Hello,

We sell home appliances online under our own brand, and we want a robot vacuum cleaner with a charging dock for flats with hard floors, thin rugs and pets. We plan 100,000 a year.

It has to get under furniture with 90 mm of room, and its body may be at most 360 mm across. Robot and dock together should stay under 3 kg. We advertise 2,700 Pa of suction and 0.9 hours at full suction, on no more than 40 W. It should hold 0.4 litres of dust, drive at 0.25 m/s or more, cross door sills of 14 mm, clean along skirting boards, stop at stairs and leave no marks on furniture.

The dock stands with its back to a wall and takes at most 180 mm of width, 120 mm of depth and 100 mm of height. The robot must find it and charge by itself. We already stock a mains adapter of 24 V and 1 A with a 5.5 x 2.1 mm plug; it feeds the dock, and must also charge the robot directly.

Everything travels by parcel service in one carton, so it must survive a drop of 0.8 m, packed. Most of our returns come from hair, flat batteries and robots that miss their dock. Owners should empty the dust and clean the filter with bare hands. Hair on whatever sweeps the floor, and a worn battery, should need no more than a screwdriver.

It must pass IEC 60335-2-2, and the battery UN 38.3.

Our contract maker does sheet metal, die casting, machining, plastics, rubber, painting, electronics and final assembly. It has the usual suppliers of motors, cells, springs, filters, foams, glass, textiles and fasteners.

Please tell us what you would build.

Kind regards

## Design

**What the brief asks of the machine**

I plan for 2.6 kg in all, about 2.3 kg of it robot, so 23 N on the floor. Three load cases matter most:

- **Sill.** A wheel of radius 34 on a 14 mm edge has a lever of √(34² − 20²) = 27.5 mm. At 9.5 N a wheel that is 0.26 N m.
- **Parcel.** A 0.8 m drop stopped in 15 mm of packing is 800/15 = 53 g.
- **Stairs.** The robot must stop from full speed before its front support goes over.

**Eighty millimetres, from the wheel up**

The wheel sets the height. Its 68 mm, 2 mm of air and a 2 mm arch reach 72. The deck's underside lies at 74, the top plate ends at 79.5 and the rim at 80. The body is 324 mm across its rubber strip.

The main brush lies ahead of the axle and throws dirt back up a ramp into a bin at the rear, with the fan beside it. Battery, control board and caster fill the front.

| Choice | Taken | Alternative | Why it loses |
|---|---|---|---|
| Finding the way | gyroscope, wheel counts, five infrared eyes | lidar turret, about 20 high | 80 + 20 = 100, over the 90 limit |
| Emptying | bin slides out at the rear | bin lifts out under a top lid | a 108 x 117 hole in the deck, and a hinge for a parcel to break |
| Main brush | floats on a pivot, 4 mm up and 0.8 down | fixed in the body | on a rug's edge it would take weight off the drive wheels |
| Load on the caster | steel weight in the nose | battery further forward | at the full 360 mm it moves 18 mm and adds 2 N x 18/137 = 0.3 N; the weight adds 1.3 N |

The caster needs 4 N to hold the robot down on the dock's contacts. Two steel plates, 142 g in all, supply a third of that.

**Wheels that stay on the floor**

Each gear case is itself a trailing arm, pivoted 49 mm ahead of the axle, so forward pull presses the wheel down. It drops 25°, or 21 mm. The spring gives 13.9 N x 22.6/49.3 = 6.4 N at the tyre when home and about 5.4 N at full drop. That is less than the 9.5 N of weight, so on a flat floor the arm rests on its stop and the ride height is fixed. The motor sits on the pivot, so its lead hardly moves.

**Torque, axis by axis**

- **Wheels.** Four spur stages give 60:1. A 3 W motor at 5,000 rpm has 5.7 mN m, which makes 5.7 x 60 x 0.65 = 0.22 N m; I rate the wheel at 0.15. Thick carpet, if it drags with a fifth of the weight, takes 2.3 N x 34 mm = 0.08. The peak is 0.35 N m; it puts 28 N on the last teeth, or 28/(6.4 x 0.8 x 0.35) = 16 MPa. Under the weight alone the outer bronze bush carries 9.5 x 29.5/16 = 17.5 N on 8 x 5 mm, 0.4 MPa.
- **Side brushes.** 30:1 turns 2.1 mN m into about 0.05 N m at 150 rpm, against 0.03 needed.
- **Main brush.** 5.8:1 turns 10.9 mN m into about 0.051 N m at 600 rpm, against 0.05 needed; those 2% rest on a guessed gear loss, so the torque is to be measured. It runs in a 6702 and a 683 bearing.

**Bumps, stairs and the way home**

The bumper moves 4 mm. Two levers push it out with 2 x 3.5 N x 13/42 = 2.2 N and uncover light gates when it is hit. A rubber strip stands 2 mm proud and touches first.

Three sensors look down, the front one 28 mm ahead of the trailing caster. With 8 mm lost to reaction, stopping takes 0.28²/(2 x 0.02) = 2 m/s², or 4.6 N at the tyres.

The dock sends coded beams, and a notch with a funnel keeps the caster within 12 mm of the middle. Pads 16 wide then still overlap contacts 10 wide by 8 + 5 − 12 = 1 mm. The dock's socket is in its side, so its back can touch the wall.

**Materials and processes at 100,000 a year**

| Pieces | Material | Process |
|---|---|---|
| Chassis | PC-ABS V0, as it surrounds the battery and carries the board | injection moulding |
| Top housing, plate, bumper shell, bin front | ABS | moulding, paint |
| Bin and lid | clear ABS | moulding |
| Bumper and dock windows | PC that passes infrared | moulding |
| Gear cases and lids of the wheels | PA6-GF30 | moulding |
| Gears | acetal and PA6, in turn | moulding |
| Motor pinions of wheels and side brushes | brass C360 | turning, hobbing |
| Levers, caster fork and roller, bin catch | acetal | moulding |
| Tyres; side brush arms | TPE | moulding, the tyres over their hubs |
| Main brush core and blades | ABS, TPE | extrusion, cut to length |
| Bumper strip; bin flap | EPDM; silicone | press moulding |
| Nose weight | galvanised steel DX51D | stamping |
| Charging pads; dock contacts | steel DC01; phosphor bronze | stamping, nickel |
| Seals | foam | die cutting |

Moulding asks for even walls of about 2 mm, draft and few side slides. Chassis and top housing shrink unlike, so only two of the eight screw towers locate the top fore and aft; the others have 1 mm of room.

**Bought parts and wiring**

Motors, blower, filter, bearings, switches and battery are bought. The battery has four 18650 cells, 14.4 V x 3.5 Ah = 50 Wh, with its own protection. A fuse and a rocker switch lie in its line, so the robot ships switched off. Each unit has its own plug on the main board. The battery's plug is keyed, latches and is mated outside its bay, where fingers can reach it.

**Assembly and service**

Gear units, cleaning head and fan are built on the bench and go into the chassis from above, followed by weight and main board. The top comes down with the bumper on it, is screwed from below and has its leads plugged in through hatches, which the top plate then hides. Battery, main brush and side brushes go in from below.

Owners pull the bin out by a catch and lift out the filter. The main brush sits behind a latched guard, and the caster's roller snaps out. A side brush has one screw, the battery door two.

**Check against the brief**

- Volume of 100,000: met, by moulds and dies for nearly all the pieces we make.
- Height 90: met, 80. Width 360: met, 324.
- Mass 3 kg: met by estimate, 2.6; to be weighed.
- Suction 2,700 Pa: the blower's rating; to be tested in the robot.
- 40 W: to be tested; the estimate, 39.6, leaves only 1%. The fan takes 28 W and leaves 12 for the rest. At 1,200 rpm the main brush alone would need 0.05 N m x 126/s = 6.3 W, which through gears and a brushed motor is 6.3/(0.8 x 0.6) = 13 W. So it has a brushless motor for half the speed. At 75% efficiency that motor takes 6.3/2/(0.8 x 0.75) = 5.3 W, the wheels on thick carpet 4.6 N x 0.28 m/s/(0.65 x 0.6) = 3.3 W, the side brushes 2 x 0.03 N m x 16/s/(0.8 x 0.6) = 2 W and the electronics 3.3 V x 0.3 A = 1 W. With the fan that makes 39.6 W, so close that the total, and how well 600 rpm or less sweeps, are to be tested. With every motor at its rating it would be 28 + 8/0.6 + 4/0.75 + 1 = 48 W, so the controller slows first the main brush and then the wheels whenever the whole robot draws over 40 W.
- 0.9 h: met by estimate, 1.26 with a new battery; a full run is to be timed. Cells of 2.6 Ah would give 37.4 Wh/40 W = 0.94 h when new, and age would soon take that below 0.9. With cells of 3.5 Ah, 14.4 x 3.5 = 50.4 Wh, at the 40 W that the controller allows, lasts 1.26 h new and 0.94 h once a quarter is lost to age. They cost more, and at the charger's 0.5 A they take over 3.5/0.5 = 7 h to fill.
- Dust 0.4 l: to be tested. The bin has about 0.5 l to the rim, but its flap swings into that room and the filter must stay partly free.
- Speed 0.25 m/s: met, 80 rpm x 0.2136 m/60 = 0.28, as long as the robot draws no more than 40 W. With every motor at its rating, stopping the main brush still leaves 47.7 − 5.3 − 40 = 2.4 W to take from the wheels' 6/0.6 = 10 W, and the robot slows to about 0.28 x 7.6/10 = 0.21 m/s. That is a miss, still open: the controller must first take those 2.4 W from the side brushes' 2/0.6 = 3.3 W.
- Sill 14 mm: to be tested. The belly stands only 12 mm up, so skids must slide over the edge. Peak torque suffices, but the edge asks for a grip of 27.5/20 = 1.4, more than plain rubber gives, so the tread must bite. Its grooves are 1.5 mm deep; if they slip, deeper ones or larger wheels must follow.
- Skirting: to be tested. Bristles reach 94 + 73 = 167 mm to the side, only 5 past the body, so the robot must keep that close to the wall. About 32 mm in a corner's tip stays unswept.
- Stairs, furniture marks: to be tested.
- Dock 180 x 120 x 100: met without the adapter's plug, 162 x 108 x 90; with it to be tested, as only 18 mm remain for it at the side; a longer plug needs the socket sunk. Docking: to be tested; the 1 mm overlap is its weak spot, which tolerances can use up, so the contacts must become wider.
- Adapter: met, with a socket on dock and robot; charging takes 0.5 A of its 1 A.
- Flat batteries: the switch stops the drain in the carton; how long a robot may stand switched on off its dock is to be worked out.
- Parcel drop: to be tested. The weight pulls 74 N on three screws, the battery 110 N on the door's two; the screws' hold and the packing, not drawn yet, need working out.
- Care by the owner: met for bin, filter, brushes and battery. Hair behind a drive wheel is only held off by a skirt; removing the wheel means opening the robot. If hair gets past, the wheel must be made to come off from outside.
- IEC 60335-2-2, UN 38.3: to be tested.

Without a lidar the robot's sense of place drifts over a long run. That comes with the low body, and leaves open whether it still meets the dock's beams: their range and its search for them must be settled before release.

design.py (build123d, millimetres) builds the pieces and their assembly, and ends with product, the parts list, where each made piece names the folder of its shop programs. Its other words: bodies: what moves as one, the first standing still; joins: how the copies of a body hold; joints: a tree, each at 0 in the pose drawn; stops: copies that meet at the end of a range; couples: gears, screws, belts and cables; followers: pushed along until they touch; rolls: how it runs on the floor; springs: their two ends; cables: drawn only; order: each copy with the way it comes from, and how far; show: about six seconds of the product at work; along: threaded on before the wire is fixed; limbs: a latch, tab or flap that bends as part of its piece; yearly: how many are made in a year; spec: the ratings, loads, sizes and flows of such a product; drives: what moves each axis. Part 1 of 4:

FILE: design.py
"""Round robot vacuum cleaner with two side brushes, and its charging dock. It drives toward -y; +x is its left side."""
import math
from functools import cache

from build123d import *


ADD, CUT, KEEP = Mode.ADD, Mode.SUBTRACT, Mode.INTERSECT
SIDES = (1, -1)  # left, right


def sin(degrees):
    return math.sin(math.radians(degrees))


def cos(degrees):
    return math.cos(math.radians(degrees))


def tan(degrees):
    return math.tan(math.radians(degrees))


# Mouldings and their thread-forming screws
WALL, RIB, DRAFT, LEAD = 2, 1.4, 0.6, 0.3
CORNER, TIGHT_CORNER, RIM_CORNER = WALL / 2, 0.8, 1.4  # radii of inside corners: the usual one, in thin walls, and round the body's rim
SHUT_OFF, HOOK_TAPER = 4, 3  # lean of an edge along which the mould's halves shut on each other, and of a snap hook's sides
BOSS, PILOT, CLEAR = 6, 2.3, 3.2  # for screws of 2.9
GLASS_PILOT = 1.9  # for screws of 2.2 in glass-filled nylon
SMALL_BOSS, SMALL_PILOT, SMALL_CLEAR = 4.6, 1.75, 2.4  # for screws of 2.2
PIN, KNURL_SEAT, PIN_SEAT, PIN_BORE = 2, 1.97, 2.05, 2.2  # pins: a knurl grips in the first, an ISO 2338 pin lies in the second, and the bore runs on it

# Shell
BODY_R, HEIGHT, BEVEL_Z, LEAN = 160, 80, 77.7, 1.5
RIM_FOOT_R, RIM_INNER_R, RIM_OUTER_R = 150.6, 151.5, 155
DECK_Z, DECK_TOP, DECK_R = 74, 76.5, 140
PLATE_R, PLATE_Z, PLATE_T = 145, 77, 2.5
PLATE_PEGS = [(0, -40), (-40, 60), (40, 60)]
SEAM_Z, BAND_Z, BAND_R = 29.5, 23, 159.6
BUMPER_END, HOUSING_END = -1, 5.5
BELLY_Z, FLOOR_Z, BELLY_R, NOSE_R = 12, 14.8, 138, 144.4
NOSE_Z, SKID_X, SKID_L, SKID_Z = 18, 37, 36, 4.2  # ramps for a step of 16
PILOT_TOWER, FREE_TOWERS, TOWER_D, TOWER_TOP = (67, 45), [(50, -104), (141, 14.5), (108, 89)], 9.4, 62  # on each side
TOWERS = [PILOT_TOWER, *FREE_TOWERS]
TOWER_SEAT, TOWER_HOLE, TOWER_BORE = BOSS + 1, 3.8, 7.5  # room for two large mouldings that shrink unlike
GRILLE_X, GRILLE_Z, GRILLE_PITCH, GRILLE_SLOTS = -70.5, 56, 5, 6
PANEL_X0, PANEL_X1, PANEL_Y, PANEL_Z0, PANEL_Z1 = 67, 99, 122, 46, 76.3  # recess for switch and socket
ROCKER_X, JACK_X, PANEL_Z = 76, 92, 60
MOUTH_HALF = 58  # the housing's mouth for the bin, 1 clear of the lid's latches
HATCHES = [(-15, 15, -123, -105), (48, 86, -96, -70), (-86, -48, -96, -70), (34, 76, -60, -12)]  # through these, fingers plug the top's leads in

# Bumper
BUMPER_WALL, BUMPER_TRAVEL, FLANGE_R = 2.8, 4, 144
WINDOW_Z0, WINDOW_Z1, WINDOW_END, WINDOW_T = 43.7, 65, -17.5, 1.7
STRIP_Z0, STRIP_Z1, STRIP_END, STRIP_PROUD, STRIP_SUNK = 33, 40, -17.5, 2, 1
RETAINER_ANGLES, RETAINER_R, RETAINER_TOP = (-82, -48, -12, 12, 48, 82), 153.4, 65
RETAINER_SEAT, RETAINER_HOLE = SMALL_BOSS + 0.7, 2.8  # the two towers at the front locate it, the others have room to shrink
BUMPER_GATE = (8, 1.2)  # on the inner side of the shell's lower edge
ARM_X, ARM_Y, ARM_Z = 48, -122, 67.5  # slotted arms
ARM_FOOT_R = FLANGE_R - 0.1 - (DECK_Z - ARM_Z - WALL) * tan(SHUT_OFF)
END_WALL_X = FLANGE_R + 1.5  # where the housing's end walls begin under the deck
TONGUE_X, TONGUE_Y, TONGUE_W = 149.5, -9, 14  # the deck's tongues carry the bumper's ends
LIP_X, LIP_R, LIP_Z = 52, 152.5, BAND_Z + WALL + 0.3  # the retainer hooks under four lips of the chassis
SLEEVE_D, SLEEVE_H, SLEEVE_FLANGE = 6, 2.4, 1.2
LEVER_X, LEVER_Y, LEVER_Z, LEVER_TIP_X, LEVER_TIP_R = 30, -135, 30.2, 72, 3
LEVER_SPRING_Y, LEVER_SEAT_X, LEVER_TAIL_W, FLAG_Y = -122, 7, 5, -111.5
LEVER_STOP_Y, LEVER_BEVEL = -140.7, 0.8  # without the bumper a lever rests on a post, its tip 0.4 further out

# Sensors and boards
EYE_ANGLES, EYE_R, EYE_Z, EYE_HOLES = (-66, -33, 0, 33, 66), 134, 54.2, [(-10, 5), (10, 5)]
HOOD_H, HOOD_REACH, DIVIDER_X, DIVIDER_T = 10, 18.8, 10, 2.4  # the dividers end just short of the pressed bumper
CLIFF_Y, CLIFF_SIDE, CLIFF_Z, CLIFF_HOLES = -147.5, (137.8, -13), SEAM_Z, [(-10.9, 0), (10.9, 0)]  # one 28 ahead of the trailing caster, one outside each wheel
EYE_SIZE, CLIFF_SIZE, SENSOR_T = (34, 17), (28, 10.4), 1.2
LENS_X, LENS_HALF, LENS_WALL, LENS_H, POD_Z = 4.6, 3.5, 1.1, 8.2, 19.3
BOARD_Z, BOARD_T = 57.5, 1.6
BOARD_OUTLINE = [(-38, -119), (38, -119), (42, -113), (42, -95), (72, -95), (81, -86), (81, -14), (12, -14), (12, -60), (-81, -60), (-81, -86), (-72, -95), (-42, -95), (-42, -113)]
BOARD_HOLES = [(-17.5, -109.5), (17.5, -109.5), (-50, -64.5), (50, -64.5), (76.5, -19)]
GATE_X = LEVER_X + 1  # light gates under the board
ENCODER_R, ENCODER_TAB, ENCODER_T, ENCODER_PLUG, MOTOR_TAG = 10.5, 14.8, 1, -11.3, 8
MAGNET_D = 14  # the encoder's magnet reaches out over the Hall sensor

# Battery, charging pads and caster
CELL_D, PACK_L, PACK_Y, PACK_Z = 18.5, 70, -81.5, 15.5  # four 18650 cells in their sleeve
PACK_TOP = PACK_Z + 2 * CELL_D
POCKET_W, PACK_STOP = 12, 4  # beside the pack, behind two ribs that lap its end, the bay has a pocket for plug and leads
PACK_X = -POCKET_W / 2
PACK_END = PACK_X + PACK_L / 2
BAY_TIES, TIE_T = [(FREE_TOWERS[0], 28, 8), (BOARD_HOLES[3], 0, 7)], 3  # on each side, webs from a tower and a boss to the bay's corners, as (post, angle, length)
CHASE_X0, CHASE_X1, CHASE_Y, CHASE_L = 36, 43, -70.6, 17  # the main board's pigtail comes down a chase into the pocket
PLUG_W, PLUG_H, PLUG_L, PLUG_NOSE, PLUG_PITCH, PACK_SOCKET_L = 9.85, 7.4, 14, 6.1, 3, 16.9  # a Micro-Fit 3.0 wire-to-wire pair of 2 x 3 poles
MATED_L = PACK_SOCKET_L + PLUG_L - PLUG_NOSE
DOOR_W, DOOR_D, DOOR_SCREWS, DOOR_EAR_R, DOOR_TOP = 90, 43, [(45, -13), (-45, 11)], 4, BELLY_Z + WALL
PLUG_X, PLUG_Z = 36.5, DOOR_TOP + PLUG_H / 2  # the mated pair lies right behind the door
PAD_X, PAD_Y, PAD_W, PAD_T, PAD_Z, PAD_SCREW_Y, PAD_SEAT_Z = 31, -122, 16, 0.5, 11.5, -109.5, 20
CASTER_Y, CASTER_R, CASTER_W, TRAIL, CASTER_WELL_R, CASTER_ROOF_Z, CASTER_TOP = -124, 9, 14, 5, 16.5, 24, 36
CASTER_PIN_L, CASTER_NECK = 18, 1.7  # roller and pin snap out of the fork, to be rid of hair
CROWN_Z, STEM_D, STEM_L, STEM_HEAD, STEM_GROOVE = 19.5, 4, 19, (7, 1.3), (3.2, 16.7, 17.35)  # groove for DIN 6799 3.2

# Counterweight: bin and fan lie behind the axle, and the caster must carry 4 N to stay down on the dock's contacts
WEIGHT_R0, WEIGHT_R1, WEIGHT_Z, WEIGHT_T, WEIGHT_PLATES, WEIGHT_CORNER = 121, 141, 37, 2, 2, 1.5
WEIGHT_HOLES = [(135 * sin(a), -135 * cos(a)) for a in (-40, 0, 40)]

# Spur stages as (module, pinion, wheel), from the motor on
SHIFT, BACKLASH = 0.35, 0.06
WHEEL_STAGES = [(0.5, 10, 28), (0.5, 11, 28), (0.6, 11, 33), (0.8, 11, 31)]
BRUSH_STAGES = [(0.5, 10, 54), (0.5, 10, 56)]
ROLLER_STAGES = [(0.8, 14, 35), (0.8, 13, 30)]
PINION_L, PINION_BORE = 4, 2


def axes_of(stages):
    """Distance of each gear axis from the output, the motor's first."""
    return [sum(m * (a + b) / 2 for m, a, b in stages[k:]) for k in range(len(stages) + 1)]


WHEEL_AXES, BRUSH_AXES, ROLLER_AXES = axes_of(WHEEL_STAGES), axes_of(BRUSH_STAGES), axes_of(ROLLER_STAGES)

# Wheel modules: z runs outward from the face of the gear case, x from the axle forward to the pivot
WHEEL_R, WHEEL_W, WHEEL_X, HUB_R, TREADS = 34, 16, 120, 30, 20
ARM_L, DROP = WHEEL_AXES[0], 25
PIVOT_Y = -ARM_L  # the arms trail, so that their pull presses the wheels down
CASE_X, CASE_DEPTH, CASE_R, CASE_PIVOT_R = 90, 14, 15.5, 14.5
CASE_SCREWS = [(-16.6, 0), (33, 12), (33, -12)]
WHEEL_MOTOR_L, MOTOR_SCREW = 31, 8.5
HUB_WEB, LUG_R, LUG_LEAN, LUG_HALF, PEG_D = 27, 24, 20, 4.5, 5
WELL_X0, WELL_X1, WELL_Y0, WELL_Y1 = 85.3, 130.2, -64.5, 37
STUB_D, SEAT_D, THRUST_GAP = 8, 28, 0.6  # the gap is taken at the well's rim, and the wall's draft narrows it
OUTER_BUSH, INNER_BUSH, JOURNAL_PLAY = (8, 11, 5), (6, 8, 3), 0.2
COVER_SCREWS, COVER_TOP = [(118, -71.7), (100, 44.2), (137.4, 28)], 52
PEG_Y = PIVOT_Y - LUG_R * sin(LUG_LEAN)
SPRING_X, SPRING_Z, HOOK_Y = 94, WHEEL_R + LUG_R * cos(LUG_LEAN), 22
SWITCH_SIZE, SWITCH_PEG, SWITCH_SCREW, PLUNGER_X, PLUNGER_OUT = (12.8, 6.5, 5.8), (-3.25, -1.5), (3.25, -1.5), -2.5, 6.25
SWITCH_PRESS, SWITCH_TRAVEL = 1.6, 2.4  # it switches at 0.8
LIFT_SWITCH, LIFT_SWITCH_Z = (104.5, PIVOT_Y + LUG_R * sin(DROP - LUG_LEAN) + PEG_D / 2 - SWITCH_PRESS + PLUNGER_OUT), 54.5
WHEEL_LEAD_X, WHEEL_LEAD_Y, LOW_RUN, HIGH_RUN = 103, -20, 69.5, 71.5  # where the leads cross under the deck

# Side brushes
BRUSH_X, BRUSH_Y, BRUSH_R, BRUSH_ARMS, BRUSH_TURNS = 94, -83.5, 73, 6, (14, 6)  # turned by so many teeth
SHEATH_R, SHEATH_W, SHEATH_H, SHEATH_Z = 31, 7, 3.8, 6.4
SHEATH_ROOT, SHEATH_FLANGE, KNOT = 8, (8.4, 1.2), (6.2, 1.2)  # widths and lengths of what anchors sheath and tuft
DISC_R, DISC_TOP, DISC_FOOT, DISC_SEAT = 15, 11.2, 5.2, 7.8  # hub and plate make a cone of 45 degrees, which rides up a sill
BRISTLES, BRISTLE_D, TUFT_SPREAD, TUFT_ROOT = 11, 0.8, 16, (5.2, 2)
BRUSH_CASE_Z, BRUSH_CASE_H, BRUSH_CASE_R, BRUSH_EARS = 17.2, 11.4, 16.3, [(16.5, 19.5), (16.5, -19.5)]
BRUSH_SQUARE = 4.8

# Cleaning head, about the roller's axis; on the end plates x points forward and y up
ROLLER_Y, ROLLER_R, ROLLER_HALF, CORE_R, CORE_HEX = -22, 19, 57.5, 11, 10.5
DRIVE_SQUARE, DRIVE_PLAY, DRIVE_LAND, ROLLER_TILT, CAP_PLAY = 9, 0.7, 4, 11.5, 0.5  # the roller tilts on its square to come out
DRIVE_BEARING, BEARING_Z, SOCKET_Z, GEAR_STUB = (15, 21, 4), -3, -4, 4  # a 6702
DRIVE_NOSE, SOCKET_FLOOR, SOCKET_POST = 1.5, 5.4, 3  # the roller floats between its end cap and a post in the socket, which turns with it
DRIVE_SHIELD_D, IDLE_SHIELD_D, SHIELD_L = 29.6, 24, WALL + 3  # hair shields
SHIELD_GAP, SHIELD_RELIEF = 1.3, 20  # the drive shield dips into the guard's mouth, and runs clear of its end
TROUGH_HALF, TROUGH_R, TROUGH_FOOT, BEAM_Y, BEAM_TOP = 66, 20.5, -13, 29, -3
THROAT_HALF, THROAT_Y, THROAT_TOP, INLET_SIZE, INLET_Z = 32, 44.1, 25, (54, 10.5), 35.25
THROAT_GASKET_T, THROAT_LEAN = 3, 2  # the gasket is squeezed by a quarter
END_SCREWS, HEAD_LUG = [(25.5, -8), (-25.5, -8), (-12, 23)], (22, 9)
FLOAT, SINK = 5, 1  # degrees up and down; down takes up tolerance and wear
HEAD_PIVOT = (-45.3, INLET_Z - ROLLER_R)  # in the gasket's face, which so rocks on the bin and doesn't rub
HEAD_Y0, HEAD_Y1, KERB_TOP = -58.2, 10, 22  # the head's well in the chassis
TRAIN_ANGLE, TRAIN_SCREWS, TRAIN_DEPTH, ROLLER_MOTOR_SCREW = 57, [(51.8, 0), (2, 16.2), (2, -16.2)], 13, 8
SADDLE_X, SADDLE_SCREW, TRUNNION_D, LUG_D, LATCH_X = 73.5, 6.5, 6, 5, 48

# Fan and bin
FAN_X0, FAN_X1, FAN_Y, FAN_Z, FAN_R = -80, -61, 100, 44, 28
FAN_EARS, FAN_EAR_Z = [(-70.5, 64), (-90, 85), (-90, 116)], 26
NOZZLE_Z, NOZZLE_SIZE, NOZZLE_END, EXHAUST_FOAM_T, FAN_GASKET_T = 64, (17, 14), 130, 4, 3
BAY_HALF, BAY_TOP, BAY_OPEN_Y, LINTEL_Z = 57, 48, 124, 70
BIN_GUIDES = [(1, 34), (1, 64), (1, 96), (1, 116), (-1, 34), (-1, 64)]  # side and y; they take the push of the fan's gasket
BIN_HALF, BIN_Y0, BIN_Y1, BIN_Z0, BIN_Z1, BIN_WALL, BIN_DRAFT, OUTLET_D = 54, 23, 140, 15, 65.4, 1.8, 0.7, 27
LID_Z, LID_GASKET_T, LATCH_Y, LATCH_Z, LATCH_W = 67.4, 3, 129, 57, 14
LATCH_Y0 = LATCH_Y - LATCH_W / 2 - 6
FLUTE_Y, FLUTE_DEPTH = 120, 4.3  # room for a fingertip behind each latch
HINGE_X, HINGE_Y, HINGE_Z, FASCIA_SCREW_X, FLAP_STUD_X, FLAP_STUD_Z = 35, 17.8, BIN_Z1, 20, 18, 47.2
FILTER_X, FILTER_T, MESH_T, FILTER_Y, FILTER_L, FILTER_H, SEAL_T = -46, 10, 1.5, 64.1, 71, 46, 4
CATCH_W, CATCH_Z0, CATCH_Z1, CATCH_TRAVEL, CATCH_SPRING_Y, CATCH_SEAT_Z = 20, 43, 64, 3, 149, 29
CATCH_LIP, CATCH_WING = 2.5, 3
BIN_SWITCH, BIN_SWITCH_Z = (46, 18.8), 26

# Dock, about the point on the floor below the middle of its top front edge
DOCK_AT = (10.5, 187.5, 0)
DOCK_W, DOCK_D, DOCK_H, DOCK_R, DOCK_EDGE = 148, 45, 90, 13, 2.5
DOCK_SIDE_LEAN, DOCK_FRONT_LEAN, DOCK_BACK_LEAN = 4.4, 1.5, 0.8
DOCK_Z, APRON_Z, BLEND_R, DOCK_FOOT_EDGE = 2, 10, 14, 1.5
DOCK_WINDOW_Z0, DOCK_WINDOW_Z1, DOCK_WINDOW_END, DOCK_WINDOW_T = 53.5, 85.5, 14.5, 1.1
APRON_Y, NOTCH_HALF, NOTCH_Y, FUNNEL_Y = -62, 22, -23, -55  # the caster may arrive 12 off the middle, as may the pads
DOCK_TOWERS, DOCK_TOWER_TOP, APRON_SCREWS = [(-48, 24), (48, 24)], 74, [(-58, -48), (58, -48)]
DOCK_FEET, DOCK_PAD_Z = [(x, y) for x in (-68, 68) for y in (-36, 33)], 0.8
DOCK_BOARD_SIZE, DOCK_BOARD_Y, DOCK_BOARD_Z, DOCK_HOLES, BAFFLE_Z = (76, 36), 22, 62, [(-33, 0), (33, 0)], 72
BEAM_X, BEAM_LAMP_Y, SEPTUM_Y, SEPTUM_LIP = 3.25, 9, -14, 2.4  # the left and right beams overlap by 2 degrees on each side of the middle
CONTACT_Y, CONTACT_SCREW_Y, CONTACT_Z, CONTACT_TOP, CONTACT_W, CONTACT_T = -42, -4, 7.5, 13, 10, 0.5
DOCK_JACK_Y, DOCK_JACK_Z = 22, 30  # in the side, so that the dock stands against a wall


# ---------------------------------------------------------------- features

def level(shapes, z):
    """Those of the edges or faces that lie flat at a height."""
    return shapes.filter_by_position(Axis.Z, z - 0.01, z + 0.01).filter_by(Plane.XY)


def upright_corners(body):
    """The edges that stand about upright, and at which two faces meet at a sharp angle."""
    def sharp(edge):
        a, b = (face.normal_at(edge.center()) for face in body.faces() if edge in face.edges())
        return a.get_angle(b) > 45
    return body.edges().filter_by(Axis.Z, tolerance=3).filter_by(sharp)


def round_feet(z, radius=CORNER):
    """Rounds the inside corner at the foot of all that stands free on a floor."""
    fillet([edge for floor in level(faces(), z) for wire in floor.inner_wires() for edge in wire.edges()], radius)


def drafted(sketch, z0, z1, draft=DRAFT, mode=ADD, edge=0):
    """Extrudes a sketch from z0 to z1; it narrows on the way, and its edge at z1 may have a radius."""
    ends = [Pos(Z=z0) * (f if f.normal_at().Z * (z1 - z0) > 0 else -f) for f in sketch.faces()]
    body = extrude(ends, abs(z1 - z0), taper=draft, mode=Mode.PRIVATE)
    add(body.fillet(edge, level(body.edges(), z1)) if edge else body, mode=mode)


def block(x0, x1, y0, y1, z0, z1, r=0, draft=DRAFT, mode=ADD, edge=0):
    """A pad or pocket with these sides at z0."""
    with BuildSketch() as outline:
        with Locations(((x0 + x1) / 2, (y0 + y1) / 2)):
            if r:
                RectangleRounded(abs(x1 - x0), abs(y1 - y0), r)
            else:
                Rectangle(abs(x1 - x0), abs(y1 - y0))
    drafted(outline.sketch, z0, z1, draft, mode, edge)


def pad(w, d, z0, z1, r=0, draft=DRAFT, mode=ADD, edge=0):
    """A centred pad or pocket."""
    block(-w / 2, w / 2, -d / 2, d / 2, z0, z1, r, draft, mode, edge)


def turned(points, mode=ADD):
    """Revolves a section of (radius, z) points about Z."""
    with BuildSketch(Plane.XZ) as section:
        Polygon(*points, align=None)
    add(revolve(section.sketch, Axis.Z, mode=Mode.PRIVATE), mode=mode)


def boss(d, root, tip, draft=DRAFT, lead=0, mode=ADD):
    """A round boss, d across at its tip, where it may have a lead-in."""
    back = math.copysign(lead, tip - root)
    end = [(d / 2, tip - back), (d / 2 - lead, tip)] if lead else [(d / 2, tip)]
    turned([(0, root), (d / 2 + abs(tip - back - root) * tan(draft), root), *end, (0, tip)], mode)


def bore(d, mouth, floor, draft=DRAFT, lead=LEAD):
    """A cored hole, d across behind the lead-in at its mouth."""
    start = [(d / 2 + lead, mouth), (d / 2, mouth + math.copysign(lead, floor - mouth))] if lead else [(d / 2, mouth)]
    turned([(0, mouth), *start, (d / 2 - abs(floor - mouth) * tan(draft), floor), (0, floor)], CUT)


def cup(d, mouth, floor, edge=CORNER):
    """A round pocket with a radius at its floor."""
    with BuildSketch() as outline:
        Circle(d / 2)
    drafted(outline.sketch, mouth, floor, DRAFT, CUT, edge)


def hole(d, z0, z1):
    """A plain hole through a wall."""
    bore(d, z0, z1, 0, 0)


def ring(inner, outer, z0, z1, mode=ADD):
    turned([(inner / 2, z0), (outer / 2, z0), (outer / 2, z1), (inner / 2, z1)], mode)


def across(points, half, mode=ADD):
    """Extrudes a section of (y, z) points to both sides along X."""
    with BuildSketch(Plane.YZ) as section:
        Polygon(*points, align=None)
    add(extrude(section.sketch, half, both=True, mode=Mode.PRIVATE), mode=mode)


def wrapped(circles, offset=0):
    """The outline that a string takes round circles (x, y, r), listed anticlockwise."""
    circles = [(Vector(x, y), r + offset) for x, y, r in circles]
    ways = [math.degrees(math.atan2((b - a).Y, (b - a).X) - math.acos((p - q) / (b - a).length)) for (a, p), (b, q) in zip(circles, circles[1:] + circles[:1])]
    with BuildSketch() as outline:
        with BuildLine():
            for k, (centre, r) in enumerate(circles):
                after, next_r = circles[(k + 1) % len(circles)]
                out = Vector(cos(ways[k]), sin(ways[k]))
                CenterArc(centre, r, ways[k - 1], (ways[k] - ways[k - 1]) % 360)
                Line(centre + out * r, after + out * next_r)
        make_face()
    return outline.sketch


def teeth(module, count, shift, first):
    """An involute spur outline of 20 degrees, with a tooth at the angle first."""
    pitch = module * count / 2
    base, tip, root = pitch * cos(20), pitch + module * (1 + shift), pitch - module * (1.25 - shift)
    start = max(base, root)

    def flank(r, middle, side):
        pressure = math.acos(min(1, base / r))
        half = (math.pi / 2 + 2 * shift * tan(20) - BACKLASH) / count + tan(20) - math.radians(20) - math.tan(pressure) + pressure
        return Vector(r, 0).rotate(Axis.Z, middle + side * math.degrees(half))

    edges, step, radii = [], 360 / count, (start, start + 0.4 * (tip - start), tip)
    for middle in (first + k * step for k in range(count)):
        up, down = [flank(r, middle, -1) for r in radii], [flank(r, middle, 1) for r in radii]
        edges += [Edge.make_three_point_arc(*up), Edge.make_line(up[2], down[2]), Edge.make_three_point_arc(*down[::-1])]
        if root < base - 0.05:
            edges += [Edge.make_line(flank(root, middle, -1), up[0]), Edge.make_line(down[0], flank(root, middle, 1))]
        low = root if root < base - 0.05 else start
        edges.append(Edge.make_line(flank(low, middle, 1), flank(low, middle + step, -1)))
    return Sketch([Face(Wire(edges))])


def pinion(stage, z0, z1):
    """A stage's pinion, with a tooth toward -x."""
    drafted(teeth(stage[0], stage[1], SHIFT, 180), z0, z1, 0)


def gear(stage, z0, z1):
    """A stage's wheel, with a gap toward +x."""
    drafted(teeth(stage[0], stage[2], -SHIFT, 180 / stage[2]), z0, z1, 0)


def both(*points):
    """Each point, and its twin on the right side."""
    return [(side * x, y) for x, y in points for side in SIDES]


def round_front(radius, angles):
    """Places on the front arc, each with its -y looking outward."""
    return [Rot(Z=a) * Pos(0, -radius) for a in angles]


def cliff_places():
    return [Pos(-CLIFF_SIDE[0], CLIFF_SIDE[1]) * Rot(Z=-90), Pos(0, CLIFF_Y), Pos(*CLIFF_SIDE) * Rot(Z=90)]


ALONG_X = Location(Plane.YZ)  # x, y, z become y, z, x
ALONG_Y = Location(Plane((0, 0, 0), x_dir=(-1, 0, 0), z_dir=(0, 1, 0)))  # x, y, z become -x, z, y
FLIP = Rot(X=180)


# ---------------------------------------------------------------- shell and bumper

def wall_r(z):
    return BODY_R + (BEVEL_Z - z) * tan(LEAN)


def rim_top():
    """The section of groove, rim, bevel and wall, from the inside out and down."""
    return [(RIM_FOOT_R, DECK_TOP), (RIM_INNER_R, HEIGHT), (RIM_OUTER_R, HEIGHT), (BODY_R, BEVEL_Z), (wall_r(SEAM_Z), SEAM_Z)]


def rim_under(wall):
    """The same from below, from the wall's foot up and inward."""
    return [(wall_r(SEAM_Z) - wall, SEAM_Z), (wall_r(DECK_TOP) - wall, DECK_TOP), (RIM_OUTER_R - 0.4, HEIGHT - WALL), (RIM_INNER_R + 1.6, HEIGHT - WALL), (RIM_FOOT_R + 1.6, DECK_Z)]


def band(z0, z1, end, corner, sunk, proud):
    """A layer of the bumper's face that ends with round corners at y = end."""
    with BuildPart() as part:
        turned([(wall_r(z) + out, z) for z, out in ((z0 - 1, -sunk), (z0 - 1, proud), (z1 + 1, proud), (z1 + 1, -sunk))])
        with BuildSketch(Plane.YZ):
            with Locations((end - BODY_R, (z0 + z1) / 2)):
                if corner:
                    RectangleRounded(2 * BODY_R, z1 - z0, corner)
                else:
                    SlotOverall(2 * BODY_R, z1 - z0)
        extrude(amount=BODY_R + 10, both=True, mode=KEEP)
    return part.part


def make_top_plate():
    with BuildPart() as part:
        boss(2 * PLATE_R, 0, PLATE_T, 1, 0.3)
        with Locations(*PLATE_PEGS):
            boss(3, 0, -2.4, lead=LEAD)
    return part.part


def housing_room():
    with BuildPart() as part:
        turned([(0, SEAM_Z), *rim_under(WALL), (0, DECK_Z)])
        fillet(level(edges(), HEIGHT - WALL).sort_by(SortBy.RADIUS)[0], 0.6)
        fillet(level(edges(), DECK_TOP), RIM_CORNER)
        block(-200, 200, HOUSING_END + WALL, 200, SEAM_Z, HEIGHT, mode=KEEP)
        half = END_WALL_X + (DECK_Z - SEAM_Z) * tan(SHUT_OFF)
        block(-half, half, -10, 20, SEAM_Z, DECK_Z, draft=SHUT_OFF)
    return part.part


def grille():
    with BuildSketch() as slots:
        with Locations((-GRILLE_X, GRILLE_Z)):
            with GridLocations(0, GRILLE_PITCH, 1, GRILLE_SLOTS):
                SlotOverall(18, 3)
    return slots.sketch


def make_top_housing():
    with BuildPart() as part:
        turned([(0, SEAM_Z), (0, DECK_TOP), *rim_top()])
        block(-200, 200, HOUSING_END, 200, SEAM_Z, HEIGHT + 1, mode=KEEP)
        add(housing_room(), mode=CUT)
        boss(2 * DECK_R, DECK_Z, DECK_TOP, 0)
        block(-5, 5, -DECK_R - 1, 1 - DECK_R, DECK_Z, DECK_TOP, draft=0, mode=CUT)  # recess that keeps the gate's stub off the bumper
        for r in (60, 128):  # lands for the top plate's tape
            ring(2 * r, 2 * r + 16, DECK_TOP, PLATE_Z)
        with Locations(*both((30, 65))):  # ribs that keep the bin's lid shut
            pad(RIB, 130, DECK_Z, LINTEL_Z)
        with Locations((-15, -45), (0, -95)):
            pad(90, RIB, DECK_Z, DECK_Z - 2)
        round_feet(DECK_Z, RIB / 2)
        for hatch in HATCHES:
            block(*hatch, PLATE_Z + 1, DECK_Z, 4, mode=CUT)
        with Locations(*both((TONGUE_X - 7.5, TONGUE_Y))):
            pad(15, TONGUE_W, DECK_Z, DECK_Z - WALL, 2)
        block(-MOUTH_HALF, MOUTH_HALF, BIN_Y1, 180, SEAM_Z - 1, LINTEL_Z, mode=CUT)  # mouth of the bin's bay
        add(switch_pocket())
        add(switch_recess(), mode=CUT)
        with Locations(ALONG_Y):
            drafted(grille(), 125, 160, 0, CUT)
            with Locations((-ROCKER_X, PANEL_Z)):
                pad(12.8, 19.1, PANEL_Y - 4, PANEL_Y + 1, draft=0, mode=CUT)  # cut-out for a KCD1 rocker
            with Locations((-JACK_X, PANEL_Z)):
                hole(8.2, PANEL_Y - 4, PANEL_Y + 1)
        with Locations(*both(*TOWERS)):
            boss(BOSS, DECK_Z, TOWER_TOP, lead=LEAD)
            bore(PILOT, TOWER_TOP, DECK_Z)
        with Locations(*both((ARM_X, ARM_Y))):
            boss(8.5, DECK_Z, ARM_Z + WALL + 0.2)
            bore(PILOT, ARM_Z + WALL + 0.2, DECK_TOP + 1)
        with Locations(*[p * Pos(*h) for p in round_front(EYE_R, EYE_ANGLES) for h in EYE_HOLES]):
            boss(SMALL_BOSS, DECK_Z, EYE_Z + SENSOR_T + HOOD_H)
            bore(SMALL_PILOT, EYE_Z + SENSOR_T + HOOD_H, DECK_Z)
        with Locations(*PLATE_PEGS):
            bore(3.2, DECK_TOP, DECK_Z, 0)
    return part.part


def switch_pocket():
    with BuildPart() as part:
        block(PANEL_X0 - WALL - 0.5, PANEL_X1 + WALL + 0.5, PANEL_Y - WALL - 0.25, 170, HEIGHT, PANEL_Z0 - WALL - 0.3)
        turned([(0, SEAM_Z), *[(r + 0.2, z + 0.2) for r, z in rim_under(WALL - 0.3)[:3]], (RIM_INNER_R + 0.8, HEIGHT - 1.5), (RIM_FOOT_R + 0.8, DECK_Z + 1), (0, DECK_Z + 1)], KEEP)
    return part.part


def switch_recess():
    """Its ceiling rises under the rim, to keep the wall even."""
    with BuildPart() as part:
        with Locations(ALONG_Y):
            block(-PANEL_X1 - 0.4, -PANEL_X0 + 0.4, PANEL_Z0 - 0.4, HEIGHT, PANEL_Y + 38, PANEL_Y, 2)
        turned([(0, SEAM_Z), (170, SEAM_Z), (170, PANEL_Z1), (RIM_INNER_R + 1.7, PANEL_Z1 - 0.3), (RIM_INNER_R, DECK_Z + 0.2), (DECK_R - 5, DECK_Z - 0.2), (0, DECK_Z - 0.2)], KEEP)
    return part.part


def arm_layer(*under):
    """The bumper's arm down to an underside of (radius, z) points."""
    with BuildPart() as part:
        turned([*under, (FLANGE_R - 0.1, DECK_TOP), (FLANGE_R - 0.1, DECK_Z), (ARM_FOOT_R, ARM_Z + WALL), (115, ARM_Z + WALL)])
        block(ARM_X - 7.2, ARM_X + 7.2, -160, ARM_Y + 6, DECK_TOP, ARM_Z - 5, 1, mode=KEEP)
    return part.part


def bumper_arm():
    with BuildPart() as part:
        add(arm_layer((115, ARM_Z - 5), (FLANGE_R + 2.5, ARM_Z - 5), (RIM_INNER_R + 1, DECK_Z + 0.5), (RIM_FOOT_R, DECK_TOP)))
        block(ARM_X - 5.5, ARM_X + 5.5, -170, ARM_Y + 10, ARM_Z - 5, HEIGHT, mode=CUT)  # leaves two ribs that run up under the rim
        add(arm_layer((115, ARM_Z), (FLANGE_R + 2.4, ARM_Z), (FLANGE_R + 2.5, DECK_TOP)))
        with BuildSketch(Plane.XY.offset(ARM_Z)):
            slot = BUMPER_TRAVEL + 1  # a knock ends on deck and nose, not on the sleeves
            with Locations((ARM_X, ARM_Y - slot / 2)):
                SlotOverall(SLEEVE_D + slot, SLEEVE_D + 0.4, rotation=90)
        extrude(amount=WALL, mode=CUT)
    return part.part


def make_bumper_shell():
    with BuildPart() as part:
        turned([(FLANGE_R, DECK_Z), (FLANGE_R, DECK_TOP), *rim_top(), *rim_under(BUMPER_WALL)])
        block(-200, 200, -200, BUMPER_END, SEAM_Z, HEIGHT + 1, mode=KEEP)
        add(band(WINDOW_Z0, WINDOW_Z1, WINDOW_END, 0, WINDOW_T, 1), mode=CUT)
        add(band(STRIP_Z0, STRIP_Z1, STRIP_END, 0.8, STRIP_SUNK, 1), mode=CUT)
        for angle in EYE_ANGLES:  # ports for the infrared sensors
            with Locations(Pos(BODY_R * sin(angle), -BODY_R * cos(angle)) * Rot(Z=90 * round(angle / 90))):
                pad(EYE_SIZE[0], 44, EYE_Z - 2, WINDOW_Z1 - 2, draft=0, mode=CUT)
        arm = bumper_arm()
        add([arm, arm.mirror(Plane.YZ)])
        with Locations(*round_front(RETAINER_R, RETAINER_ANGLES)):
            boss(SMALL_BOSS, HEIGHT - WALL + 0.3, RETAINER_TOP, lead=LEAD)
            bore(SMALL_PILOT, RETAINER_TOP, DECK_TOP)
    return part.part


def make_bumper_window():
    with BuildPart() as part:
        add(band(WINDOW_Z0 + 0.15, WINDOW_Z1 - 0.15, WINDOW_END - 0.15, 0, WINDOW_T - 0.05, 0))
    return part.part


def make_buffer_strip():
    with BuildPart() as part:
        add(band(STRIP_Z0 + 0.05, STRIP_Z1 - 0.05, STRIP_END - 0.05, 0.8, STRIP_SUNK - 0.05, STRIP_PROUD + 1))
        face = [(wall_r(z) + STRIP_PROUD - back, z) for z, back in ((STRIP_Z0, 0.6), (STRIP_Z0 + 0.6, 0), (STRIP_Z1 - 0.6, 0), (STRIP_Z1, 0.6))]
        turned([(0, STRIP_Z0), *face, (0, STRIP_Z1)], KEEP)
    return part.part


def make_bumper_retainer():
    inner = NOSE_R - 0.1 + BUMPER_TRAVEL  # it lands on the nose as the flange lands on the deck
    with BuildPart() as part:
        turned([(inner, BAND_Z), (BAND_R, BAND_Z), (wall_r(SEAM_Z), SEAM_Z), (wall_r(SEAM_Z) - WALL, SEAM_Z), (BAND_R - 1.5, BAND_Z + WALL), (inner, BAND_Z + WALL)])
        fillet(level(edges(), BAND_Z + WALL).sort_by(SortBy.RADIUS)[-1], RIM_CORNER)
        block(-BUMPER_GATE[0] / 2 - 1, BUMPER_GATE[0] / 2 + 1, BUMPER_WALL - BUMPER_GATE[1] - 0.5 - wall_r(SEAM_Z), -inner, SEAM_Z, SEAM_Z - 1, draft=0, mode=CUT)  # room for the stub of the shell's gate
        block(-200, 200, -200, BUMPER_END, SEAM_Z, BAND_Z - 1, 0, 8, KEEP)
        with Locations((0, CLIFF_Y)):  # room for the cliff sensor
            pad(30, 20, BAND_Z, BAND_Z + WALL + CORNER, 3, 0, CUT)
        with Locations(*[Rot(Z=side * 66) * Pos(0, -inner) for side in SIDES]):  # room for the wheel motors
            pad(50, 6, BAND_Z, BAND_Z + WALL, 2, 0, CUT)
        with Locations(*round_front(RETAINER_R, RETAINER_ANGLES)):  # screw towers
            boss(7.2, BAND_Z + WALL, RETAINER_TOP + 1)
            bore(5.5, BAND_Z, RETAINER_TOP - WALL)
            hole(RETAINER_HOLE, RETAINER_TOP - WALL, RETAINER_TOP)
            hole(SMALL_BOSS + 0.2, RETAINER_TOP + 1, RETAINER_TOP)
        with Locations(*round_front(RETAINER_R, RETAINER_ANGLES[:2] + RETAINER_ANGLES[-2:])):
            hole(RETAINER_SEAT, RETAINER_TOP + 1, RETAINER_TOP)
    return part.part


LEVER_TIP_Y = -math.sqrt((wall_r(LEVER_Z + WALL - LEVER_BEVEL) - BUMPER_WALL - LEVER_TIP_R) ** 2 - LEVER_TIP_X**2)


def make_left_lever():
    tip, tail = (LEVER_TIP_X - LEVER_X, LEVER_TIP_Y - LEVER_Y), FLAG_Y - LEVER_Y
    with BuildPart() as part:
        drafted(wrapped([(0, 0, 5), (*tip, LEVER_TIP_R)]), 0, WALL, 0)
        chamfer(part.edges().group_by(Axis.Z)[-1], LEVER_BEVEL)  # the bumper comes down over it
        block(-LEVER_TAIL_W / 2, LEVER_TAIL_W / 2, 0, tail + 2, 0, WALL, draft=0)
        with Locations((-4, LEVER_SPRING_Y - LEVER_Y)):  # tongue in the spring
            pad(6, 3, 0, WALL, 1, 0)
        with Locations(Rot(Z=math.degrees(math.atan2(tip[1], tip[0])))):
            block(7, tip[0], -RIB / 2, RIB / 2, WALL, 5)
        with Locations((0, tail)):  # flag for the light gate
            pad(4.4, 1.8, WALL, BOARD_Z - 5 - LEVER_Z)
        bore(SLEEVE_D + 0.2, WALL, 0, 0)
    return part.part


def make_right_lever():
    with BuildPart() as part:
        add(mirror(make_left_lever(), Plane.YZ, mode=Mode.PRIVATE))
    return part.part


def make_sleeve():
    with BuildPart() as part:
        boss(10, SLEEVE_H, SLEEVE_H + SLEEVE_FLANGE, 0)
        boss(SLEEVE_D, SLEEVE_H, 0, 0, LEAD)
        hole(CLEAR, 0, SLEEVE_H + SLEEVE_FLANGE)
    return part.part


# ---------------------------------------------------------------- chassis

def tray_room():
    with BuildPart() as part:
        turned([(0, FLOOR_Z), (BELLY_R - 0.5, FLOOR_Z), (157, 24), (157.3, SEAM_Z + 3), (0, SEAM_Z + 3)])
        fillet(level(edges(), 24), WALL)
        block(-200, 200, HOUSING_END + WALL, 200, SEAM_Z + 3, BELLY_Z, mode=KEEP)
        with BuildPart():
            turned([(0, FLOOR_Z), (BELLY_R - 0.5, FLOOR_Z), (NOSE_R - 2.2, NOSE_Z + 1.4), (NOSE_R - 2, SEAM_Z + 3), (0, SEAM_Z + 3)])
            fillet(level(edges(), NOSE_Z + 1.4), RIM_CORNER)
    return part.part


def tray():
    lip = wall_r(SEAM_Z) - WALL - 0.2
    with BuildPart() as part:
        boss(2 * lip, SEAM_Z, SEAM_Z + 2, 0, LEAD)
        block(-200, 200, HOUSING_END + 4, 200, SEAM_Z, SEAM_Z + 2, mode=KEEP)
        turned([(0, BELLY_Z), (BELLY_R, BELLY_Z), (BAND_R, BAND_Z), (wall_r(SEAM_Z), SEAM_Z), (0, SEAM_Z)])
        block(-200, 200, HOUSING_END - 0.03, 200, SEAM_Z + 3, BELLY_Z - 1, mode=KEEP)
        turned([(0, BELLY_Z), (BELLY_R, BELLY_Z), (NOSE_R - 0.3, NOSE_Z), (NOSE_R, SEAM_Z), (0, SEAM_Z)])
        add(tray_room(), mode=CUT)
    return part.part


def under_nose():
    with BuildPart() as part:
        turned([(BELLY_R - 2, BELLY_Z), (NOSE_R - 1, POD_Z), (NOSE_R + 6, POD_Z), (NOSE_R + 6, BELLY_Z)])
        block(-200, 200, -200, HOUSING_END + 1, BELLY_Z, SEAM_Z, mode=KEEP)
    return part.part


def skid(y0, y1, root, ramp):
    """A rib that hangs from root; its lower edge runs through the (y, z) points of ramp."""
    with BuildPart() as part:
        block(-1.1, 1.1, y0, y1, root, min(z for _, z in ramp))
        across([(y0, root), *ramp, (y1, root)], 2, KEEP)
    return part.part


def switch_seat(top):
    """A peg for one of a switch's holes, and a pilot for the screw in the other."""
    with Locations(SWITCH_PEG):
        boss(1.8, top, top + 3, 0, LEAD)
    with Locations(SWITCH_SCREW):
        bore(1.5, top, top - 4.8)


def brush_place(side):
    return Pos(side * BRUSH_X, BRUSH_Y, BRUSH_CASE_Z) * Rot(Z=90 + 90 * side)


def saddles():
    """Where the cleaning head hangs, as (x, y, floor of the slot, its top, its width): two trunnions and the lug that limits the float."""
    y, z = ROLLER_Y - HEAD_PIVOT[0], ROLLER_R + HEAD_PIVOT[1]
    low, top = (ROLLER_R + HEAD_LUG[1] + (HEAD_LUG[0] - HEAD_PIVOT[0]) * sin(turn) + way * LUG_D / 2 for turn, way in ((-SINK, -1), (FLOAT, 1)))
    return [*[(side * SADDLE_X, y, z - TRUNNION_D / 2 - 0.1, z + TRUNNION_D / 2 + 0.1, TRUNNION_D + 0.3) for side in SIDES], (SADDLE_X, ROLLER_Y - HEAD_LUG[0], low, top + 0.05, LUG_D + 1.6)]


def cover_ears():
    """Places of the cover's screws, each with its y toward the well."""
    return [Pos(*at) * Rot(Z=turn) for at, turn in zip(COVER_SCREWS, (0, 180, 90))]


def cover_bosses():
    """The left well's, each tied to its wall."""
    with BuildPart() as part:
        with Locations(*cover_ears()):
            boss(BOSS, BELLY_Z, WHEEL_R)
            block(-RIB / 2 - 0.2, RIB / 2 + 0.2, 0, 6, BELLY_Z, WHEEL_R)
            bore(PILOT, WHEEL_R, FLOOR_Z + 2)
    return part.part


def pivot_bearings(side=1):
    with Locations(ALONG_X * Pos(PIVOT_Y, WHEEL_R)):
        hole(STUB_D + 0.3, side * (WELL_X0 - 3), side * (WELL_X0 + 1))
        hole(SEAT_D + 0.3, side * (WELL_X1 - 1), side * (WELL_X1 + 3))

def well_corner(inset):
    """Where the left well stands out of the nose."""
    out = WALL + 0.45 - inset
    with BuildPart() as part:
        block(WELL_X1 - 10, WELL_X1 + out, WELL_Y0 - out, PIVOT_Y, SEAM_Z, POD_Z, 3.2 - inset)
    return part.part


def motor_room(grow=0):
    """What the left wheel's motor and encoder need of the nose's wall and the well's corner."""
    r, pivot, low = SEAT_D / 2 + 0.7, (PIVOT_Y, WHEEL_R), WHEEL_R - SEAT_D / 2 + 2.3
    inside = wrapped([(*pivot, r), (PIVOT_Y, HEIGHT, r + 0.5)], grow)
    outside = wrapped([(*pivot, r), (PIVOT_Y + ENCODER_TAB - 1, low, 3), (PIVOT_Y + 3, HEIGHT, r + 4.5)], grow)
    with BuildPart() as part:
        with Locations(ALONG_X):
            drafted(inside, WELL_X1 - 10, WELL_X1 - 0.1, 0)
            drafted(outside, WELL_X1 + WALL + 0.6 - grow, NOSE_R + 2, 0)
            with Locations(pivot):
                boss(SEAT_D + 0.3 + 2 * grow, WELL_X1 - 1, WELL_X1 + 3, 0)
    return part.part


def lens_outline(grow):
    """Square; two round corners, away from the other lens, key it."""
    with BuildSketch() as outline:
        Rectangle(2 * (LENS_HALF + grow), 2 * (LENS_HALF + grow))
        fillet(outline.vertices().group_by(Axis.X)[0], LENS_WALL + 0.3 + grow)
    return outline.sketch


LENSES = [Rot(Z=turn) * Pos(-LENS_X, 0) for turn in (0, 180)]


def cliff_pod(z0, z1):
    """A black block for two chambers, with a peg and a boss for the board."""
    end = LENS_X + LENS_HALF + 1.8
    block(-end, end, -LENS_HALF - WALL, LENS_HALF + WALL + 1, z0, z1, 2)
    with Locations(*CLIFF_HOLES):
        boss(SMALL_BOSS, z0, z1)
    with Locations(CLIFF_HOLES[0]):
        boss(2.2, CLIFF_Z, CLIFF_Z + 2, lead=LEAD)


def lip(length):
    """A rib that reaches out of the nose's wall toward -y, over the retainer's flange."""
    block(-1.2, 1.2, -length, 1.5, SEAM_Z, LIP_Z)


def door_outline(grow):
    """It has an ear for each screw; the ears stand unlike, so that the door fits only with its skids' ramps ahead."""
    with BuildSketch() as outline:
        RectangleRounded(DOOR_W + 2 * grow, DOOR_D + 2 * grow, 3 + grow)
        with Locations(*DOOR_SCREWS):
            Circle(DOOR_EAR_R + grow)
    return outline.sketch


def chassis_walls():
    """The floor with the wells, bays and towers that carry load, rounded where they meet it."""
    foot, more = BELLY_Z, WALL + (WHEEL_R - BELLY_Z) * tan(DRAFT)
    with BuildPart() as part:
        pad(2 * BODY_R + 40, 2 * BODY_R + 40, foot, FLOOR_Z, draft=0)
        for side in SIDES:
            block(side * (WELL_X0 - more), side * (WELL_X1 + more), WELL_Y0 - more, WELL_Y1 + more, foot, WHEEL_R, 3)
        with Locations(*both((BAY_HALF + 0.9, 100))):
            pad(3, 2 * (99 - BIN_Y0), foot, BAY_TOP)
        with Locations(*both(PILOT_TOWER)):
            boss(TOWER_D, foot, TOWER_TOP + 1)
        with Locations((0, CASTER_Y)):
            boss(2 * CASTER_WELL_R + 2 * WALL, foot, CASTER_ROOF_Z + WALL)
        round_feet(FLOOR_Z)
        with Locations((0, PACK_Y)):
            drafted(door_outline(WALL), foot, DOOR_TOP + WALL, 0)
            pad(PACK_L + POCKET_W + 7, 2 * CELL_D + 6, FLOOR_Z, PACK_TOP + WALL, 4, edge=TIGHT_CORNER + WALL)
        round_feet(DOOR_TOP + WALL)
        for side in SIDES:  # the wells hold the lower halves of the pivots' bearings
            block(side * WELL_X0, side * WELL_X1, WELL_Y0, WELL_Y1, WHEEL_R, FLOOR_Z, 3, mode=CUT, edge=CORNER)
            pivot_bearings(side)
    return part.part


def chassis_fittings():
    """Walls, towers, bosses and ribs that stand in the tray."""
    foot = BELLY_Z
    with BuildPart() as part:
        bosses = cover_bosses()
        add([chassis_walls(), bosses, bosses.mirror(Plane.YZ)])
        block(-BAY_HALF - 4, -BAY_HALF + 2, FAN_Y - 30, FAN_Y + 30, BAY_TOP + 1, 21, mode=CUT)  # gap for the fan's duct
        with Locations(*both(*FREE_TOWERS)):
            boss(TOWER_D, foot, TOWER_TOP + 1)
        with Locations(*[(x, PACK_Y + y) for x, y in DOOR_SCREWS]):
            boss(SMALL_BOSS + 0.8, FLOOR_Z, FLOOR_Z + 8)
        block(CHASE_X0 - 4, CHASE_X1 + 2.6, CHASE_Y - CHASE_L / 2 - 2, PACK_Y + CELL_D + 3, FLOOR_Z, PACK_TOP + WALL, 3)
        for (x, y), angle, length in BAY_TIES:
            with Locations(Pos(-x, y) * Rot(Z=angle), Pos(x, y) * Rot(Z=180 - angle)):
                block(BOSS / 2 - 1, length, -TIE_T / 2, TIE_T / 2, foot, PACK_TOP - 1)
        for x0, x1 in ((-WELL_X0 + 1, -PACK_L / 2), (PACK_L / 2, WELL_X0 - 1)):  # kerbs of the head's well
            block(x0, x1, HEAD_Y0 - 2.2, HEAD_Y0, foot, KERB_TOP)
        for side in SIDES:
            block(side * (THROAT_HALF + 3), side * (TROUGH_HALF - 2), HEAD_Y1, HEAD_Y1 + 1.6, foot, KERB_TOP)
        block(-STEM_D - 2, STEM_D + 2, 1.2 - NOSE_R, CASTER_Y, foot, CASTER_ROOF_Z + WALL)  # ties the caster's well to the nose
        with Locations((0, CASTER_Y)):
            boss(STEM_D + 4, CASTER_ROOF_Z, CASTER_TOP)
        with Locations((0, LEVER_SPRING_Y)):  # seats of the lever springs
            block(-LEVER_SEAT_X, LEVER_SEAT_X, -3, -1, CASTER_ROOF_Z + 1, CASTER_TOP - 1.5)
            with Locations(*both((LEVER_SEAT_X + 1.7, 0))):
                pad(6.6, 9, CASTER_ROOF_Z + 1, CASTER_TOP - 1.5)
            with Locations(*both((LEVER_SEAT_X + 5, 0))):
                pad(10.1, 5.5, CASTER_TOP, LEVER_Z - 1.6, mode=CUT)
        with Locations(*both((LEVER_X, LEVER_Y))):
            boss(7.6, foot, LEVER_Z - 0.2)
            block(-3, 3, -5.2, -2, BELLY_Z + 4, SEAM_Z - 0.5)
            bore(PILOT, LEVER_Z - 0.2, FLOOR_Z + 3)
        with Locations(*BOARD_HOLES):
            boss(BOSS - 0.4, foot, BOARD_Z)
            bore(PILOT, BOARD_Z, BOARD_Z - 12)
        with Locations(*both((PAD_X, PAD_SCREW_Y))):
            boss(SMALL_BOSS, foot, PAD_SEAT_Z)
        with Locations(*[Pos(Z=-BRUSH_CASE_Z) * brush_place(side) * Pos(*ear) for side in SIDES for ear in BRUSH_EARS]):
            boss(SMALL_BOSS, foot, BRUSH_CASE_Z + BRUSH_CASE_H - WALL)
            bore(SMALL_PILOT, BRUSH_CASE_Z + BRUSH_CASE_H - WALL, FLOOR_Z + 3)
        with Locations(*cliff_places()[::2]):
            cliff_pod(foot, CLIFF_Z)
        for x, y, low, top, width in saddles():
            with Locations((x, y)):
                pad(3, 2 * SADDLE_SCREW, foot, top)
                pad(8, width + 0.1, top, low, mode=CUT)
                with Locations((0, SADDLE_SCREW), (0, -SADDLE_SCREW)):
                    boss(SMALL_BOSS, foot, top)
                    bore(SMALL_PILOT, top, top - 9)
        with Locations(*FAN_EARS):
            boss(7.5, foot, FAN_EAR_Z - 2.5)
            boss(4.8, FAN_EAR_Z - 2.5, FAN_EAR_Z + 2.5, lead=LEAD)
            bore(SMALL_PILOT, FAN_EAR_Z + 2.5, FAN_EAR_Z - 6)
        for side in SIDES:  # stops for the bin
            block(side * (THROAT_HALF + 2), side * (THROAT_HALF + 4.4), HEAD_Y1, BIN_Y0 + 0.65, foot, KERB_TOP)
        with Locations(BIN_SWITCH):
            block(-6, 6, -3, 0, foot, BIN_SWITCH_Z)
            with Locations(SWITCH_SCREW):
                boss(SMALL_BOSS, foot, BIN_SWITCH_Z)
            switch_seat(BIN_SWITCH_Z)
        with Locations(*WEIGHT_HOLES):
            boss(BOSS + 0.6, foot, WEIGHT_Z)
            bore(PILOT, WEIGHT_Z, WEIGHT_Z - 10)
        with Locations(*both((71.5, 36))):
            pad(27, RIB, foot, FLOOR_Z + 8)
        with Locations(*[Rot(Z=side * a) * Pos(0, 150) for side in SIDES for a in (26, 44, 54, 64, 74)]):
            pad(RIB, 20, foot, BAND_Z + 3)
        turned([(0, BELLY_Z + 1), (BELLY_R - 0.3, BELLY_Z + 1), (157.8, 23.4), (157.2, TOWER_TOP + 2), (0, TOWER_TOP + 2)], KEEP)
        add(under_nose(), mode=CUT)
    return part.part


def make_chassis():
    under, over = BELLY_Z - 1, FLOOR_Z + 1
    with BuildPart() as part:
        add(tray())
        add(chassis_fittings())
        bay_ends = edges().filter_by_position(Axis.Y, BAY_OPEN_Y + 2, BODY_R).filter_by_position(Axis.Z, FLOOR_Z, SEAM_Z)
        fillet(bay_ends.filter_by(lambda edge: BAY_HALF + 2 < abs(edge.center().X) < BAY_HALF + 2.6), TIGHT_CORNER)
        with BuildPart(mode=Mode.PRIVATE) as corner:
            add(well_corner(0))
            boss(2 * NOSE_R - 1.5, POD_Z, SEAM_Z, 0, mode=CUT)
        add([corner.part, corner.part.mirror(Plane.YZ)])
        room = motor_room()
        add([room, room.mirror(Plane.YZ)], mode=CUT)
        with Locations(cliff_places()[1]):
            cliff_pod(CLIFF_Z, POD_Z)
        nose_y = math.sqrt(NOSE_R**2 - LIP_X**2)
        with Locations(*both((LIP_X, -nose_y))):
            lip(math.sqrt(LIP_R**2 - LIP_X**2) - nose_y)
        with Locations(*[Pos(side * NOSE_R, TONGUE_Y) * Rot(Z=90 * side) for side in SIDES]):
            lip(LIP_R - NOSE_R)
        with Locations(*both((LIP_X, LEVER_STOP_Y - 1.2))):  # posts on which the levers rest
            pad(2.4, 2.4, SEAM_Z, LEVER_Z + 3)
        half = BAY_HALF + (BAY_TOP - BELLY_Z) * tan(DRAFT)
        block(-half, half, BAY_OPEN_Y, 180, BAY_TOP, under, mode=CUT)
        block(-half, half, BIN_Y0 + 1, 180, BAY_TOP, BIN_Z0 - 0.6, mode=CUT, edge=CORNER)
        with Locations(*both((40, (BIN_Y0 + BAY_OPEN_Y) / 2))):  # rails under the bin
            pad(WALL, BAY_OPEN_Y - BIN_Y0 - 6, BIN_Z0 - 1, BIN_Z0)
        for side, y in BIN_GUIDES:
            block(side * (BIN_HALF - bin_lean(BIN_Z0) + 0.25), side * (BAY_HALF + 1.5), y - 1, y + 1, BIN_Z0 - 1, BAY_TOP - 4)
        for side in SIDES:  # openings for the wheels and their arms
            for x1, y0 in ((WELL_X1 - 0.4, -41), (110, -46)):
                block(side * (WELL_X0 + 0.4), side * x1, y0, WELL_Y1 - 0.4, over, under, 2.8, mode=CUT)
        with BuildSketch() as openings:
            rear = [(70.2, 14.2), (64.5, 14.2), (64.5, HEAD_Y1), (THROAT_HALF + 2, HEAD_Y1), (THROAT_HALF + 2, BIN_Y0 + 0.4)]  # cleaning head
            Polygon((-82.6, -4), (-82.6, -45), (-72, -45), (-72, HEAD_Y0), (70.2, HEAD_Y0), *rear, *[(-x, y) for x, y in rear[::-1]], (-70.2, -4), align=None)
            with Locations(*both((PAD_X, PAD_Y))):
                Rectangle(PAD_W + 0.3, PAD_W + 0.3)
            with Locations(*both((BRUSH_X, BRUSH_Y))):
                Circle(5.7)
        drafted(openings.sketch, under, over, 0, CUT)
        block(-DOOR_W / 2 - 3, DOOR_W / 2 + 3, HEAD_Y0, HEAD_Y0 + 1, under, DOOR_TOP + WALL, draft=0, mode=CUT)
        with Locations(*cliff_places()):
            with Locations(*LENSES):  # diode and receiver have each a chamber, so that only the floor can pass light between them
                drafted(lens_outline(0.1), CLIFF_Z, CLIFF_Z - LENS_H, mode=CUT)
                drafted(lens_outline(-0.5), under, CLIFF_Z - LENS_H, mode=CUT)
                block(-LENS_HALF - 0.7, 0, -1.8, 1.8, CLIFF_Z, CLIFF_Z - 1.6, mode=CUT)  # room for the stub of the lens's gate
            with Locations(CLIFF_HOLES[1]):
                bore(SMALL_PILOT, CLIFF_Z, CLIFF_Z - 7)
        with Locations(*both((PAD_X, PAD_SCREW_Y))):
            bore(SMALL_PILOT, PAD_SEAT_Z, BELLY_Z + 1.4)
        with Locations(*both(*TOWERS)):
            bore(TOWER_BORE, under, TOWER_TOP - WALL, lead=0)
            hole(TOWER_HOLE, TOWER_TOP - WALL, TOWER_TOP)
        with BuildSketch(Plane.XY.offset(TOWER_TOP)):  # two slots set the housing fore and aft, and the tray's lip sets it sideways
            with Locations(*both(PILOT_TOWER)):
                SlotOverall(TOWER_SEAT, BOSS + 0.2)
            with Locations(*both(*FREE_TOWERS)):
                Circle(TOWER_SEAT / 2)
        extrude(amount=1, mode=CUT)
        with Locations((0, PACK_Y)):
            drafted(door_outline(0.2), under, DOOR_TOP, 0, CUT)
            pad(PACK_L + POCKET_W + 2.4, 2 * CELL_D + 1.6, DOOR_TOP, PACK_TOP, 2, mode=CUT, edge=TIGHT_CORNER)
            for side in SIDES:  # ribs that keep the pack out of the plug's pocket
                block(PACK_END + 0.8, PACK_END + 0.8 + WALL, side * (CELL_D - PACK_STOP), side * (CELL_D + 1.6), PACK_TOP + 0.5, PACK_Z)
            with Locations(*DOOR_SCREWS):
                bore(SMALL_PILOT, DOOR_TOP, DOOR_TOP + 7)
        block(CHASE_X0 - 3, CHASE_X1 + 0.7, CHASE_Y - CHASE_L / 2, PACK_Y + CELL_D + 0.8, DOOR_TOP, PACK_TOP + WALL, 1, mode=CUT)
        with Locations(*BOARD_HOLES):  # tall bosses are cored from below
            bore(3.6, under, BOARD_Z - 14, lead=0)
        with Locations(*WEIGHT_HOLES[::2]):
            bore(4, under, WEIGHT_Z - 12, lead=0)
        with Locations(*FAN_EARS):
            bore(4.2, under, FAN_EAR_Z - 7.5, lead=0)
        with Locations((0, CASTER_Y)):
            cup(2 * CASTER_WELL_R + 0.3, under, CASTER_ROOF_Z)
            bore(STEM_D + 0.35, CASTER_ROOF_Z, CASTER_TOP)
    return part.part


def make_battery_door():
    end, low = DOOR_D / 2 - 0.5, SKID_Z - BELLY_Z
    with BuildPart() as part:
        drafted(door_outline(0), 0, WALL, 0)
        with Locations(*both((SKID_X, 0))):  # they lift the cleaning head over a step, and their heels bear on the chassis's ledge
            add(skid(end - SKID_L, end, 0.5, [(end - SKID_L, 0), (end - 3, low), (end, low)]))
        with Locations(*DOOR_SCREWS):
            hole(SMALL_CLEAR, 0, WALL)
    return part.part


def make_battery_cushion():
    with BuildPart() as part:
        pad(PACK_L - 10, 2 * CELL_D - 6, 0, 2, 3, 0)
    return part.part


def weight_outline():
    """Five straight lengths round the nose, with a notch for the caster's stem."""
    outer, inner = ([(round(r / cos(10) * sin(a), 1), round(-r / cos(10) * cos(a), 1)) for a in range(-50, 51, 20)] for r in (WEIGHT_R1, WEIGHT_R0))
    notch = [(-5, -WEIGHT_R0), (-5, CASTER_Y - 4.5), (5, CASTER_Y - 4.5), (5, -WEIGHT_R0)]
    return outer + (inner[:3] + notch + inner[3:])[::-1]
